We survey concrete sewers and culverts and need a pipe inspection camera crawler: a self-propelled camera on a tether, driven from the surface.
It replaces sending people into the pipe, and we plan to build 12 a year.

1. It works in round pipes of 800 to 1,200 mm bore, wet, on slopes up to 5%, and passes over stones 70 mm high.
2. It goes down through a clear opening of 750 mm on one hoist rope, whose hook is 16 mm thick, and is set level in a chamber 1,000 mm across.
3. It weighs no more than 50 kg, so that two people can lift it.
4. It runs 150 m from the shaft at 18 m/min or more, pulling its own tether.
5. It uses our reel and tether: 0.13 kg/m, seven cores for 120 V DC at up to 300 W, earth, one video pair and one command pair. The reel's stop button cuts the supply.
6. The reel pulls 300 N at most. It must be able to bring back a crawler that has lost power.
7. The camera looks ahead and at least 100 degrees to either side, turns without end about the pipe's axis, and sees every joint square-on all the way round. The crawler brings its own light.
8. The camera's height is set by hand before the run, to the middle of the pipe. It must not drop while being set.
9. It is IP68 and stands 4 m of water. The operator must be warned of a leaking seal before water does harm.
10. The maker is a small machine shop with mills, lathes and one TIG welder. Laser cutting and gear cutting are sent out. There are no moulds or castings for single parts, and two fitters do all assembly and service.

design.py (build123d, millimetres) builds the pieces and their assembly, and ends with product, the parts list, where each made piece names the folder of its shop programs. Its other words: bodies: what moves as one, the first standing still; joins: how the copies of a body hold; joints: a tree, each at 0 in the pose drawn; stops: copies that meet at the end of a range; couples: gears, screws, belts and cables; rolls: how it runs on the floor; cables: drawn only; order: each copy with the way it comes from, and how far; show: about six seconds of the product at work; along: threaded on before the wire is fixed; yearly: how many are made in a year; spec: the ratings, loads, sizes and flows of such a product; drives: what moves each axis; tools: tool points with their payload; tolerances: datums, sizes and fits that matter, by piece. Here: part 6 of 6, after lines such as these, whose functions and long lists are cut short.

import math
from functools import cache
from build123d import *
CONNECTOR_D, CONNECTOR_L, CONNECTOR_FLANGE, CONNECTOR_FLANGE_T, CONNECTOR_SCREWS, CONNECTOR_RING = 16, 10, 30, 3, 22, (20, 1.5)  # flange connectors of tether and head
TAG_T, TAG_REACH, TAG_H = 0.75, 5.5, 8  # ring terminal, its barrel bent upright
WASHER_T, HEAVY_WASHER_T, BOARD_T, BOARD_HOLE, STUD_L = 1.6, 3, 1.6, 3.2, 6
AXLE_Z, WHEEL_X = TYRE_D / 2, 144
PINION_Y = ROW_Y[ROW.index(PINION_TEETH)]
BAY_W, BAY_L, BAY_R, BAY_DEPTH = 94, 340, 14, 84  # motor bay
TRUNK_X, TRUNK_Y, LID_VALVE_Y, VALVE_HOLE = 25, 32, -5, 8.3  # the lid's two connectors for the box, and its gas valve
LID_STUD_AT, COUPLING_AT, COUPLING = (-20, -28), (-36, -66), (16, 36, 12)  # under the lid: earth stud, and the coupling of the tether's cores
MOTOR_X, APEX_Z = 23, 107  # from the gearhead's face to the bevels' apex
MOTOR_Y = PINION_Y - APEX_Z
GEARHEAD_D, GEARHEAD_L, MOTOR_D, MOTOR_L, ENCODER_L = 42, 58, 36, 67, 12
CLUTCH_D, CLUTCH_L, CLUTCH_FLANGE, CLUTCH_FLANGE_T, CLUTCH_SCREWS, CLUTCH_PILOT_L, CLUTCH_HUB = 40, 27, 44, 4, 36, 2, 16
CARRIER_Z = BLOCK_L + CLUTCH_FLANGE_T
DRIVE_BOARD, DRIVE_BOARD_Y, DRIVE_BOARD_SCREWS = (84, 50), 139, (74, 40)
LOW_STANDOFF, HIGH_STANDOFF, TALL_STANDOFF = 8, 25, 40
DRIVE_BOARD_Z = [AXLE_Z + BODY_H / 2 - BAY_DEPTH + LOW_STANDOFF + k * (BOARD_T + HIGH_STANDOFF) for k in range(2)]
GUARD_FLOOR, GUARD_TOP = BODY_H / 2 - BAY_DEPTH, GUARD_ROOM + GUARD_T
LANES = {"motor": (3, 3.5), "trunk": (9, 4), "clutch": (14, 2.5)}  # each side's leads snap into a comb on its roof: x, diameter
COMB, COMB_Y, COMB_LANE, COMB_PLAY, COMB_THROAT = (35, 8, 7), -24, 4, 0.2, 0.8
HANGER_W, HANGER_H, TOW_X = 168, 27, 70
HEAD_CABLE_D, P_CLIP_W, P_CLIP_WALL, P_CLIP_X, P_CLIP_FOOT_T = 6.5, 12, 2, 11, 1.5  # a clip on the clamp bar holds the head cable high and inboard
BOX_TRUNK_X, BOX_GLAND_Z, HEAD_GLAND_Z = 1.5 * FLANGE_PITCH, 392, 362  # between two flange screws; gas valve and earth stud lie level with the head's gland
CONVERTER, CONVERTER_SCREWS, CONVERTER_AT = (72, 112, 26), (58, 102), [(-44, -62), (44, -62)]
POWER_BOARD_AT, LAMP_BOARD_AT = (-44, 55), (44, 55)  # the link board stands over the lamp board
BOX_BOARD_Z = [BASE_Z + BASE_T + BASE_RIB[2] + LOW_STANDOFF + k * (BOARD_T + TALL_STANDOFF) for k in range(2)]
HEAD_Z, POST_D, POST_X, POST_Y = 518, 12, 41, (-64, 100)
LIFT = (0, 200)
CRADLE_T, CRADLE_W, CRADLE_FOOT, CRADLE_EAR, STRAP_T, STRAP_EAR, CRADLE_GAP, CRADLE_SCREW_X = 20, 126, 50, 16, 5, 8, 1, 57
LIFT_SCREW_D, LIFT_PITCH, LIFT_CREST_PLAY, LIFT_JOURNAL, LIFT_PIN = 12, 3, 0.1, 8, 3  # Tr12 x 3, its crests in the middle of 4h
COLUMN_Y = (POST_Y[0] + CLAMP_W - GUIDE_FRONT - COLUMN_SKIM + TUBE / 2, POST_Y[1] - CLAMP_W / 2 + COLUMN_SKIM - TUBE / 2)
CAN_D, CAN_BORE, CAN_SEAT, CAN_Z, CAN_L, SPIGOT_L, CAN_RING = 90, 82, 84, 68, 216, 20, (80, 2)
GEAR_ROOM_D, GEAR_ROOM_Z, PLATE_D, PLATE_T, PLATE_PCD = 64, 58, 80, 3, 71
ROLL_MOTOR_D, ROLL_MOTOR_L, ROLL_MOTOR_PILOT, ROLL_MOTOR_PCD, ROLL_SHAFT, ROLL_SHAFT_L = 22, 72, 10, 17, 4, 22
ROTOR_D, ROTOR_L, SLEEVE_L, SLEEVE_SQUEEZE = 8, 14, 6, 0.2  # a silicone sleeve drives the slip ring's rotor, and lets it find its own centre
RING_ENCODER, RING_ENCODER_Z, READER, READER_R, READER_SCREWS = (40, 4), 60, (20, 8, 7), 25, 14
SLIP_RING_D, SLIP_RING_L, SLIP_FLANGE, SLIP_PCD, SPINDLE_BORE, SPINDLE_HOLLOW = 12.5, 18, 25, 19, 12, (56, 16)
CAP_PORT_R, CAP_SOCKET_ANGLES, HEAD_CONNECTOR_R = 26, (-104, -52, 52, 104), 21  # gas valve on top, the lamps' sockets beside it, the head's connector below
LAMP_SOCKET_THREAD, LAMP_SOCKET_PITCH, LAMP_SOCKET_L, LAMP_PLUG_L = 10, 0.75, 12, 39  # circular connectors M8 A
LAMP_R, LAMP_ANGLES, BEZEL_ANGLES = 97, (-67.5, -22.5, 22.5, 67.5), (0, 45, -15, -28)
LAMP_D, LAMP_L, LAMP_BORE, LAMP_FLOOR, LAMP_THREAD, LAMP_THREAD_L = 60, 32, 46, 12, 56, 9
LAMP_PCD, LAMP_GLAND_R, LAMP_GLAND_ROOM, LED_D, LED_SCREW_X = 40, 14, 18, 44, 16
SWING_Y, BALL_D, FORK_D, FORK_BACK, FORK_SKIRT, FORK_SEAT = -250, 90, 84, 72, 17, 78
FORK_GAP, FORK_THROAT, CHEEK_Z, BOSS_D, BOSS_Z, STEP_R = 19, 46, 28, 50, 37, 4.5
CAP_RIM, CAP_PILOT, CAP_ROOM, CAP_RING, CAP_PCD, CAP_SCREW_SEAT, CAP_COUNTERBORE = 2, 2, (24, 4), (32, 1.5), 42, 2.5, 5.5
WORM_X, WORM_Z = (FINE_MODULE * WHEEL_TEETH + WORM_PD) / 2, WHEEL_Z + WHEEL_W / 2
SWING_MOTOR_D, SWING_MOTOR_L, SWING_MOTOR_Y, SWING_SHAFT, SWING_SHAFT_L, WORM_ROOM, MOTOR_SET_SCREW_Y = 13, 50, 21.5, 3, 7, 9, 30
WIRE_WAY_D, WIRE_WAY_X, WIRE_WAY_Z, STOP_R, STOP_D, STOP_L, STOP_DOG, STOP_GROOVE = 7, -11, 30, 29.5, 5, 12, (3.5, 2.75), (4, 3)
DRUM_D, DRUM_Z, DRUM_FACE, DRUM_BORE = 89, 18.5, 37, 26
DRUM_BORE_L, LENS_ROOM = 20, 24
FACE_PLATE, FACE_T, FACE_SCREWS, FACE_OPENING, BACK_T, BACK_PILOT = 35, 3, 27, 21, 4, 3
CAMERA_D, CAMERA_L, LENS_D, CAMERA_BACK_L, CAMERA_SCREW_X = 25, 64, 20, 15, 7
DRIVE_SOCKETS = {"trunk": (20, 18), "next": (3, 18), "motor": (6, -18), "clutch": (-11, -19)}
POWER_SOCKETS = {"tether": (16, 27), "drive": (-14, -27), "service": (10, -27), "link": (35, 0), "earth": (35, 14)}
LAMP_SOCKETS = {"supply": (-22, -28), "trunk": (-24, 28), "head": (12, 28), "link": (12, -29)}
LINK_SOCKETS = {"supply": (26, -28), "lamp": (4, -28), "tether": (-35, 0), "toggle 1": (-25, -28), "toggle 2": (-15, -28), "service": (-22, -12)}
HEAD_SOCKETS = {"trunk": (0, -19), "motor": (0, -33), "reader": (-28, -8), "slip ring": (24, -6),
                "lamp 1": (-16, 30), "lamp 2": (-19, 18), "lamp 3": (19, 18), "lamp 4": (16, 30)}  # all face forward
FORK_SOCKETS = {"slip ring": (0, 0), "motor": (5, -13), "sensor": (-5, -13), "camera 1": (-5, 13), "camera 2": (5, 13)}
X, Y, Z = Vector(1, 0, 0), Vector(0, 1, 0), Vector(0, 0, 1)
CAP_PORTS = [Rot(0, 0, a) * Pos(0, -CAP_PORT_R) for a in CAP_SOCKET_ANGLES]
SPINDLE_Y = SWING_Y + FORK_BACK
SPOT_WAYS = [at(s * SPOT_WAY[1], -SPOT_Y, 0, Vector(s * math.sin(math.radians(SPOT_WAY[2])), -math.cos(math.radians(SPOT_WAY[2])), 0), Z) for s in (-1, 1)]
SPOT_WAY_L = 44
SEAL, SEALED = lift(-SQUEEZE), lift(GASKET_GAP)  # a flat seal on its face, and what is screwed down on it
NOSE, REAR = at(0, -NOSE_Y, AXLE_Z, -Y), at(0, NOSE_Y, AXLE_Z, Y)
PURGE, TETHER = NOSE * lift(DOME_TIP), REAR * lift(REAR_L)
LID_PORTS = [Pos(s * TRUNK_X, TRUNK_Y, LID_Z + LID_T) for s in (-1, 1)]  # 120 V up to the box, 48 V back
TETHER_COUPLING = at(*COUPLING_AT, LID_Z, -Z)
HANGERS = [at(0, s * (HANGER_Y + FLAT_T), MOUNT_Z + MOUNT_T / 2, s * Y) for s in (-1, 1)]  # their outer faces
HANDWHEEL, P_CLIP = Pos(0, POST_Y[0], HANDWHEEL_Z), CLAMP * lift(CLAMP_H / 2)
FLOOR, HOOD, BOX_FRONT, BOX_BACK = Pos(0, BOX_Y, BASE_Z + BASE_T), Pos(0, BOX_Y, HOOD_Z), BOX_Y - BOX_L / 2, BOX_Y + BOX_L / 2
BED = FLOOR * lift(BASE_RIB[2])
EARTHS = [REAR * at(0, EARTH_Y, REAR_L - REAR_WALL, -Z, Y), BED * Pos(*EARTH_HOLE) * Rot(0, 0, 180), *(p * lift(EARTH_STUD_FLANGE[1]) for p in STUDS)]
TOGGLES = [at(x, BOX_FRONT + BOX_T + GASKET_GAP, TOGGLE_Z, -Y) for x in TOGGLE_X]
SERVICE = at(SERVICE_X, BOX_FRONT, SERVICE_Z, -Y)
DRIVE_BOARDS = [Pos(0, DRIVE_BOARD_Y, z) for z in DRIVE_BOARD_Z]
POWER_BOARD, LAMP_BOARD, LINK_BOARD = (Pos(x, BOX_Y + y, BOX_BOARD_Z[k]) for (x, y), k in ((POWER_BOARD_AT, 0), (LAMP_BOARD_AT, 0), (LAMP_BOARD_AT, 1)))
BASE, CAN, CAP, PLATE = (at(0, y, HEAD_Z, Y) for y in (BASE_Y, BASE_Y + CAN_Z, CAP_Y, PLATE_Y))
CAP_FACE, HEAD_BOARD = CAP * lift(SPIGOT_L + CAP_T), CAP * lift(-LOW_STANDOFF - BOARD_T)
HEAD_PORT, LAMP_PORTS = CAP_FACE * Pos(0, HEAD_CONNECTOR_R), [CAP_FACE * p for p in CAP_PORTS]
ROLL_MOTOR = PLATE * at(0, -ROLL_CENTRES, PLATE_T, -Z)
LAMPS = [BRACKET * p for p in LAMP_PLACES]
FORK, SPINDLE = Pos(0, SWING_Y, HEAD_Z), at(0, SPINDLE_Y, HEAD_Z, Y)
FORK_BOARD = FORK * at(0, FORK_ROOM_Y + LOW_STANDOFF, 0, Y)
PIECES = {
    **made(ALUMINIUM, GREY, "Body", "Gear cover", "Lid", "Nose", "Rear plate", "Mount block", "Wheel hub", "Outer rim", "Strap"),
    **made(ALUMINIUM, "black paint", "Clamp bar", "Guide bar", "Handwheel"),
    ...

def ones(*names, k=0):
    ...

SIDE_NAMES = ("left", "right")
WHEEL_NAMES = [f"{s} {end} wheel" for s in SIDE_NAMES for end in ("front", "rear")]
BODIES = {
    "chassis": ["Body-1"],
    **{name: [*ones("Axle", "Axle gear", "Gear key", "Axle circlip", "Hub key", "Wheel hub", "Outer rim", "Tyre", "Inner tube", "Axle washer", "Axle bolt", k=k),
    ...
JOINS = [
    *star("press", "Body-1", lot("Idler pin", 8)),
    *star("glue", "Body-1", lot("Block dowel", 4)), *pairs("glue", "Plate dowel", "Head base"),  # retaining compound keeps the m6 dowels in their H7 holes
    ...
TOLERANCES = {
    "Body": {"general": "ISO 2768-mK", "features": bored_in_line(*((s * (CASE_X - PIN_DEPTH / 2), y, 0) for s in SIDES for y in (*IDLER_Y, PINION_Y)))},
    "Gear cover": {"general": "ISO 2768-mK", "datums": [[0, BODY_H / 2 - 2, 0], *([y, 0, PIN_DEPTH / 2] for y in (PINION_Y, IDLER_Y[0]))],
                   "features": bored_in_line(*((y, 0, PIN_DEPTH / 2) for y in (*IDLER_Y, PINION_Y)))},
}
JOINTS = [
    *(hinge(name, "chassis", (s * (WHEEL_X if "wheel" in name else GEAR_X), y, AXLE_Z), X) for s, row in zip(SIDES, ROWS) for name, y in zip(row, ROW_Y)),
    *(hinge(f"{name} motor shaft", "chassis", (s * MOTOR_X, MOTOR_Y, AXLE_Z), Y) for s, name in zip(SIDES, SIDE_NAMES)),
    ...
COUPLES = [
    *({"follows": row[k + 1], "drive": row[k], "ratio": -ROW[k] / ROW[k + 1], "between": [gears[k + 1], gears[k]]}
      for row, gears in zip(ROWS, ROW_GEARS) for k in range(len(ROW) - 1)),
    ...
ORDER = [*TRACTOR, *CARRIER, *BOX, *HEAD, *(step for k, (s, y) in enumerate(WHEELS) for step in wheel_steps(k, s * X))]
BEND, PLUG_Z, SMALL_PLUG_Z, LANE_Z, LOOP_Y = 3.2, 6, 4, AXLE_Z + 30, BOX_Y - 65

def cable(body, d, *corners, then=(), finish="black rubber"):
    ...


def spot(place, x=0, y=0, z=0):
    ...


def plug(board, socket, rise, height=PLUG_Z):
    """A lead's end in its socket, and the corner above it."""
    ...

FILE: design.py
def terminal(converter, x, rise):
    return [spot(BED * Pos(*CONVERTER_AT[converter]), x, CONVERTER[1] / 2 - 7, z) for z in (rise, 13)]


def trunk(s):
    """From the box's gland, past the lift, and down into its plug on the lid."""
    return [(s * BOX_TRUNK_X, COLUMN_Y[0], BOX_GLAND_Z), (s * TRUNK_X, TRUNK_Y, BOX_GLAND_Z), spot(LID_PORTS[s > 0], z=17)]


def under_link_board(socket, x, z):
    """From a socket of the lamp board out to the rear, and up to a service loop."""
    return [*plug(LAMP_BOARD, LAMP_SOCKETS[socket], ENTRY_Z), (x, BOX_BACK - 24, BOX_BOARD_Z[0] + ENTRY_Z), (x, BOX_BACK - 24, z)]


def under_lid(port):
    return [spot(port, z=-CONNECTOR_L), (port.position.X, TRUNK_Y, LANE_Z)]


def lane(name, s, y, up=0):
    """In line with a lead's slot in the guard's comb."""
    return (s * LANES[name][0], y, COMB_Z + up)


def from_lower_board(socket):
    """Up between the guard and the upper board."""
    x, y = DRIVE_SOCKETS[socket]
    return [*plug(LOWER, (x, y), 12.5), (x, RISER_Y, DRIVE_BOARD_Z[0] + 19.5)]


def motor_tail(s):
    end = MOTOR_Y - GEARHEAD_L - MOTOR_L - ENCODER_L / 2
    return [lane("motor", s, COMB_REAR), lane("motor", s, end + 40), (s * MOTOR_X, end, LANE_Z), (s * MOTOR_X, end, AXLE_Z + MOTOR_D / 2 - 2)]


def clutch_tail(s):
    """Through the guard's notch, to the rim of the clutch's flange."""
    y = MOTOR_Y + CARRIER_Z - CLUTCH_FLANGE_T / 2
    return [lane("clutch", s, COMB_REAR), lane("clutch", s, y), (s * LANES["clutch"][0], y, AXLE_Z + CLUTCH_FLANGE / 2)]


def coil(r, start, turn, low, high):
    """A service loop round the camera tube's axis, between two lengths from the motor plate."""
    count = round(abs(turn) / 45)
    return [spot(PLATE * Rot(0, 0, start + turn * k / count), r, 0, low + (high - low) * k / count) for k in range(count + 1)]


def lamp_lead(lamp, angle, port):
    along = lambda r, y: (r * math.sin(math.radians(angle)), y, HEAD_Z + r * math.cos(math.radians(angle)))
    lies, turn = CAN_D / 2 + STRAP_T + 4, spot(port, z=LAMP_PLUG_L + 16)
    return cable("head", 4, spot(lamp, 0, -LAMP_GLAND_R, LAMP_FLOOR + 1), along(LAMP_R - LAMP_GLAND_R, POST_Y[0]), along(lies, 0), along(lies, turn.Y), turn,
                 spot(port * SEALED, z=LAMP_PLUG_L - 12))


def lamp_tail(k):
    """From a lamp's socket in the cap, through the board's notch, to the board's open side."""
    x, y = CAP_PORTS[k].position.X, CAP_PORTS[k].position.Y
    notch = (math.copysign(6, x), HEAD_CONNECTOR_R + (8 if y > 0 else 4))
    return cable("head", 1.5, spot(LAMP_PORTS[k] * SEALED, z=-LAMP_SOCKET_L), spot(HEAD_BOARD, x, y, 14), spot(HEAD_BOARD, *notch, 14), spot(HEAD_BOARD, *notch, -18),
                 *plug(HEAD_BOARD, HEAD_SOCKETS[f"lamp {k + 1}"], -18)[::-1], finish="red plastic")


def from_fork_board(socket, aside=0):
    return plug(FORK_BOARD * Pos(aside, 0), FORK_SOCKETS[socket], 10.5, SMALL_PLUG_Z)


def in_fork(*points):
    return [spot(FORK, *p) for p in points]

def camera_lead(socket, aside, colour):
    """Along the lower arm, round under its cap and up through the hollow trunnion."""
    gap = -(LENS_D + LENS_ROOM) / 4 + 0.2
    arm = in_fork((WIRE_WAY_X, FORK_BACK + 3.5, -WIRE_WAY_Z), (WIRE_WAY_X, 5, -WIRE_WAY_Z), (-9, 1, -38.5), (0, 0, -38.5), (0, 0, -30))
    drum = in_fork((aside, -0.8, -19), (aside, -0.8, gap), (aside, DRUM_FACE - BACK_PILOT - CAMERA_BACK_L, gap))
    return cable("fork", 1.4, *from_fork_board(socket), *(p + aside * (X + Y) for p in arm), then=("drum", *drum), finish=colour)


POLES = ((1, "red plastic"), (-1, "black plastic"))
LOWER, UPPER = DRIVE_BOARDS
ENTRY_Z, COUPLING_Z, SLACK_Y = 28, COUPLING[2] / 2, SPINDLE_Y + 9
COMB_Z, COMB_REAR, RISER_Y = AXLE_Z + GUARD_TOP + COMB_LANE, PINION_Y + COMB_Y + COMB[1], PINION_Y + GUARD_TOP + 3.5
CLIPPED, EARTH_CORE = P_CLIP * Pos(P_CLIP_X, 0, HEAD_CABLE_D / 2 + P_CLIP_WALL), "green plastic"

# Rails. 120 V DC, 2.1 A from the tether, through the lid's supply connector and the power board's 4 A fuse to both converters;
#     the stop button on the reel cuts it, and with it every drive.
#   48 V, 4.3 A from the drive converter to the lamp board; on through the lid's drive connector (10 A, more than the converter gives)
#     to both drive boards, which make their own 5 V, and through a 0.5 A fuse each to the lamps.
#   12 V, 1.7 A from the service converter through a 2 A fuse on the link board (3.3 V), lamp board and head cable to the head board (5 V), and through a 1 A fuse to the slip ring.
#   Earth: from the tether's seventh pin to tags in the rear plate and on the lid, and with the tether's cores and J5 of the power board to tags on box base and hood.
#     The link board ties the logic's ground to this core, which so is the reference of the bus; it clamps the bus, and drives the video onto the tether's pair.
# Drive motors (1.9 A, 3 A peak, together held to 150 W) and their Hall encoders: MOSFET H-bridge and J3 of each drive board. Clutches (0.13 A): 0.5 A fuse, Q1 and J4 of each drive board.
# Lamps (0.35 A each): four current drivers on the lamp board, head cable, head board, one socket in the end cap and one plugged lead a lamp.
# Rotation motor (0.4 A) and its encoder: first DRV8871, J6 and J7 of the head board.
# Swing motor (0.25 A), swing sensor, camera and spot lights: second DRV8871, Q1 and J8 of the head board, slip ring, fork board; the lights' cores run in the camera's two leads.
# Toggles (lamps off, freewheel) and service socket: inputs of the link board, which also carries the tilt sensor.
# Gas pressure of body, box and head: a sensor on each drive board, on the link board and on the head board, which also watches fork and drum through the spindle.
# Water in motor bay and box: bare pins under the lower drive board, and under the lamp board, whose lead takes the signal to the link board. No brakes, no fans.
CABLES = [
    cable("chassis", 6, *plug(POWER_BOARD, POWER_SOCKETS["tether"], BOX_GLAND_Z - BOX_BOARD_Z[0]), (-28, LOOP_Y, BOX_GLAND_Z), (-70, LOOP_Y, BOX_GLAND_Z),
          (-BOX_TRUNK_X, BOX_BACK - 30, BOX_GLAND_Z), *trunk(-1)),
    cable("chassis", 6, *under_link_board("trunk", 6, BOX_GLAND_Z), (6, LOOP_Y, BOX_GLAND_Z), (BOX_TRUNK_X, LOOP_Y, BOX_GLAND_Z), *trunk(1)),
    cable("chassis", 4, *under_lid(LID_PORTS[0]), (COUPLING_AT[0], 0, LANE_Z), *(spot(TETHER_COUPLING, 0, y, COUPLING_Z) for y in (-COUPLING[1], -COUPLING[1] / 2))),
    cable("chassis", 4, *(spot(TETHER_COUPLING, 0, y, COUPLING_Z) for y in (COUPLING[1] / 2, COUPLING[1] + 10)), lane("trunk", -1, COUPLING_AT[1] - COUPLING[1] - 10),
          lane("trunk", -1, COMB_REAR), lane("trunk", -1, RISER_Y - 25, -1), (-4, DRIVE_BOARD_Y - 8, COMB_Z), (-4, BAY_L / 2 + 10, AXLE_Z + 13), spot(REAR, z=-10), spot(TETHER, z=-CONNECTOR_L)),
    cable("chassis", 4, *under_lid(LID_PORTS[1]), (36, -100, LANE_Z), lane("trunk", 1, -100), lane("trunk", 1, COMB_REAR + 10),  # its slack lies over the motors
          *plug(UPPER, DRIVE_SOCKETS["trunk"], COMB_Z - DRIVE_BOARD_Z[1])[::-1]),
    cable("chassis", 3, *plug(UPPER, DRIVE_SOCKETS["next"], 17), (10, BAY_L / 2 + 9, AXLE_Z + 13), (14, BAY_L / 2 + 9, AXLE_Z - 10), *plug(LOWER, DRIVE_SOCKETS["trunk"], 18)[::-1]),
    cable("chassis", 3.5, *from_lower_board("motor"), (DRIVE_SOCKETS["motor"][0], RISER_Y, COMB_Z), *motor_tail(1)),
    cable("chassis", 3.5, *plug(UPPER, DRIVE_SOCKETS["motor"], COMB_Z - DRIVE_BOARD_Z[1]), lane("motor", -1, RISER_Y - 10), *motor_tail(-1)),
    cable("chassis", 2.5, *from_lower_board("clutch"), (DRIVE_SOCKETS["clutch"][0], RISER_Y, COMB_Z + 7), lane("clutch", 1, COMB_REAR + 20, 7), *clutch_tail(1), finish="red plastic"),
    cable("chassis", 2.5, *plug(UPPER, DRIVE_SOCKETS["clutch"], COMB_Z - DRIVE_BOARD_Z[1]), (-16, RISER_Y - 5, COMB_Z), *clutch_tail(-1), finish="red plastic"),

    cable("chassis", 3, *plug(POWER_BOARD, POWER_SOCKETS["drive"], 22), *terminal(0, -10, 30), finish="red plastic"),
    cable("chassis", 3, *plug(POWER_BOARD, POWER_SOCKETS["service"], 22), *terminal(1, -10, 30), finish="red plastic"),
    cable("chassis", 4, *plug(LAMP_BOARD, LAMP_SOCKETS["supply"], 30), *terminal(0, 10, 40), finish="orange plastic"),
    cable("chassis", 3, *plug(LINK_BOARD, LINK_SOCKETS["supply"], 18), *terminal(1, 10, 67), finish="yellow plastic"),
    cable("chassis", 2.5, *plug(POWER_BOARD, POWER_SOCKETS["link"], 60), *plug(LINK_BOARD, LINK_SOCKETS["tether"], 18)[::-1], finish="grey plastic"),
    cable("chassis", 3, *plug(LINK_BOARD, LINK_SOCKETS["lamp"], 17), spot(LINK_BOARD, 4, -50, 17), spot(LAMP_BOARD, 4, -50, 20), *plug(LAMP_BOARD, LAMP_SOCKETS["link"], 20)[::-1],
          finish="grey plastic"),
    *(cable("chassis", 2.5, *plug(LINK_BOARD, LINK_SOCKETS[f"toggle {k + 1}"], 37 + 3 * k), spot(LINK_BOARD, -96 + 6 * k, -40 - 8 * k, 37 + 3 * k), spot(p, -2.4, 0, -40), spot(p, -2.4, 0, -13),
            finish="grey plastic") for k, p in enumerate(TOGGLES)),
    cable("chassis", 4, *plug(LINK_BOARD, LINK_SOCKETS["service"], 45), spot(LINK_BOARD, -100, -5, 45), spot(LINK_BOARD, -60, -130, 45), spot(SERVICE, z=-35), spot(SERVICE * SEALED, z=-12),
          finish="grey plastic"),

    cable("chassis", HEAD_CABLE_D, *under_link_board("head", 38, BOX_GLAND_Z + 10), (38, LOOP_Y - 15, BOX_GLAND_Z + 10), (82, LOOP_Y - 15, BOX_GLAND_Z),
          (82, BOX_BACK - 84, BOX_GLAND_Z), (BOX_TRUNK_X, BOX_BACK - 26, HEAD_GLAND_Z), (BOX_TRUNK_X, POST_Y[0], HEAD_GLAND_Z),
          (BOX_TRUNK_X + 6, -10, HEAD_GLAND_Z), (BOX_TRUNK_X - 10, TRUNK_Y, CLIPPED.position.Z), spot(CLIPPED, y=-30), spot(CLIPPED, y=30),
          spot(CLIPPED, 0, 165, -20),  # behind the clip 380 are free: enough for the whole lift, and too short to reach a tyre
          then=("head", spot(HEAD_PORT, 5, 65, 165), spot(HEAD_PORT, 0, 0, 145), spot(HEAD_PORT, z=17))),
    cable("head", 5, spot(HEAD_PORT, z=-CONNECTOR_L), spot(HEAD_BOARD, 0, HEAD_CONNECTOR_R, -32), *plug(HEAD_BOARD, HEAD_SOCKETS["trunk"], -32)[::-1]),
    *(lamp_lead(*each) for each in zip(LAMPS, LAMP_ANGLES, LAMP_PORTS)),
    *(lamp_tail(k) for k in range(len(LAMPS))),
    # The three leads from the motor plate lie in coils, one inside the other, and each lets the end cap come back more than 100
    *(cable("head", 1.6, spot(ROLL_MOTOR, 5 * s, 0, -ROLL_MOTOR_L), spot(ROLL_MOTOR, 5 * s, 0, -ROLL_MOTOR_L - 8 + s), *coil(37, -45, 270, 88 - s, 122 - s),
            *plug(HEAD_BOARD * Pos(1.25 * s, 0), HEAD_SOCKETS["motor"], -36 - 2 * s)[::-1], finish=colour) for s, colour in POLES),
    cable("head", 2.5, spot(BASE, 0, READER_R, GEAR_ROOM_Z + READER[2]), spot(PLATE, 0, READER_R, 78), *coil(30, 135, 375, 88, 122),
          *plug(HEAD_BOARD, HEAD_SOCKETS["reader"], -36)[::-1], finish="grey plastic"),
    cable("head", 4, spot(PLATE, z=PLATE_T + SLIP_RING_L), spot(PLATE, z=40), spot(PLATE, 20, -8, 62), *coil(23, 0, 650, 78, 118),
          *plug(HEAD_BOARD, HEAD_SOCKETS["slip ring"], -40)[::-1], finish="grey plastic"),
    cable("fork", 3, spot(PLATE, z=PLATE_T - ROTOR_L), *((x, SLACK_Y, HEAD_Z + z) for x, z in ((0, 0), (20, 0), (20, -20), (0, -20), (0, 0))),  # a loop, to plug it with the fork drawn off
          spot(FORK_BOARD, *FORK_SOCKETS["slip ring"], PLUG_Z), finish="grey plastic"),
    *(cable("fork", 1.2, *from_fork_board("motor", 0.7 * s), *in_fork(*((WORM_X - 1 + 1.5 * s, y, WORM_Z - 3) for y in (FORK_BACK + 3.5, SWING_MOTOR_Y + SWING_MOTOR_L))), finish=colour)
      for s, colour in POLES),
    cable("fork", 1.6, *from_fork_board("sensor"), *in_fork((WIRE_WAY_X, FORK_BACK + 3.5, WIRE_WAY_Z), (WIRE_WAY_X, 8, WIRE_WAY_Z), (-6.5, 3, BOSS_Z + CAP_ROOM[1] - BOARD_T)),
          finish="grey plastic"),
    *(camera_lead(f"camera {k + 1}", -0.7 * s, colour) for k, (s, colour) in enumerate(POLES)),
    *(cable("drum", 1.2, *(spot(FORK * p, 0.7 * s, 0, z) for z in (2 - SPOT_WAY_L, -10)), finish=colour) for p in SPOT_WAYS for s, colour in POLES),

    cable("chassis", 2, *(spot(EARTHS[0], 0, -TAG_REACH, z) for z in (TAG_H, 24)), *(spot(TETHER, 5, 3, z) for z in (-35, -CONNECTOR_L)), finish=EARTH_CORE),
    cable("chassis", 2, *(spot(EARTHS[2], 0, -TAG_REACH, z) for z in (TAG_H, 15)), *(spot(LID_PORTS[0], 4.5, -3, z) for z in (-20, -CONNECTOR_L)), finish=EARTH_CORE),
    cable("chassis", 2, *(spot(EARTHS[3], 0, -TAG_REACH, z) for z in (TAG_H, 190)), spot(EARTHS[3], -45, -TAG_REACH, 190),
          *plug(POWER_BOARD * Pos(0, -2), POWER_SOCKETS["earth"], 38)[::-1], finish=EARTH_CORE),
    cable("chassis", 2, *(spot(EARTHS[1], 0, -TAG_REACH, z) for z in (TAG_H, LOW_STANDOFF + 14)), spot(BED, 4, POWER_BOARD_AT[1], LOW_STANDOFF + 14),
          *plug(POWER_BOARD * Pos(0, 2), POWER_SOCKETS["earth"], 14)[::-1], finish=EARTH_CORE),
    cable("chassis", 3, *(spot(HANGERS[1], x, y, z) for x, y, z in ((-TOW_X, 0, 28), (-TOW_X, 25, 30), (0, 70, 30), (TOW_X, 25, 30), (TOW_X, 0, 28))), finish="stainless steel"),  # the wire rope towing bridle
]

product = {
    "name": "Large-pipe inspection camera crawler",
    "yearly": 12,
    "pieces": PIECES,
    "bodies": BODIES,
    "joins": JOINS,
    "tolerances": TOLERANCES,
    "joints": JOINTS,
    "stops": [{"joint": "head height", "at": LIFT[0], "between": ones("Post", "Lid", k=0)},
              {"joint": "head height", "at": LIFT[1], "between": ones("Crosshead", "Guide bar")}],
    "couples": COUPLES,
    "rolls": {"along": list(-Y), "wheels": [[name, f"Tyre-{k + 1}"] for k, name in enumerate(WHEEL_NAMES)]},
    "drives": [
        *({"joint": f"{name} front wheel", "by": ones("Drive motor", "Drive motor shaft", k=n), "rated": 17, "peak": 27, "speed": 150} for n, name in enumerate(SIDE_NAMES)),
        {"joint": "head rotation", "by": ones("Rotation motor", "Rotation motor shaft"), "rated": 1.5, "peak": 1.9, "speed": 30},  # the head's peaks are where the clutches slip
        {"joint": "head swing", "by": ones("Swing motor", "Swing motor shaft"), "rated": 0.35, "peak": 0.55, "speed": 27},
    ],
    "tools": [{"on": "Window-1", "at": [0, SWING_Y - DRUM_FACE, HEAD_Z], "payload_kg": 0}],
    "cables": CABLES,
    "order": ORDER,
    "show": [{"light": True, "seconds": 0.5}, {"move": {"roll": 420}, "seconds": 1.5}, {"move": {"handwheel": -360 * 110 / LIFT_PITCH}, "seconds": 1.5},
             {"move": {"head swing": 90}, "seconds": 1}, {"move": {"head rotation": 360}, "seconds": 2, "steady": True},
             {"move": {"head swing": -90}, "seconds": 1}, {"move": {"head swing": 0, "handwheel": 0}, "seconds": 1.5}],
    "spec": {"grams": 38500, "volts": 120, "watts": 300, "ip": 68},
}
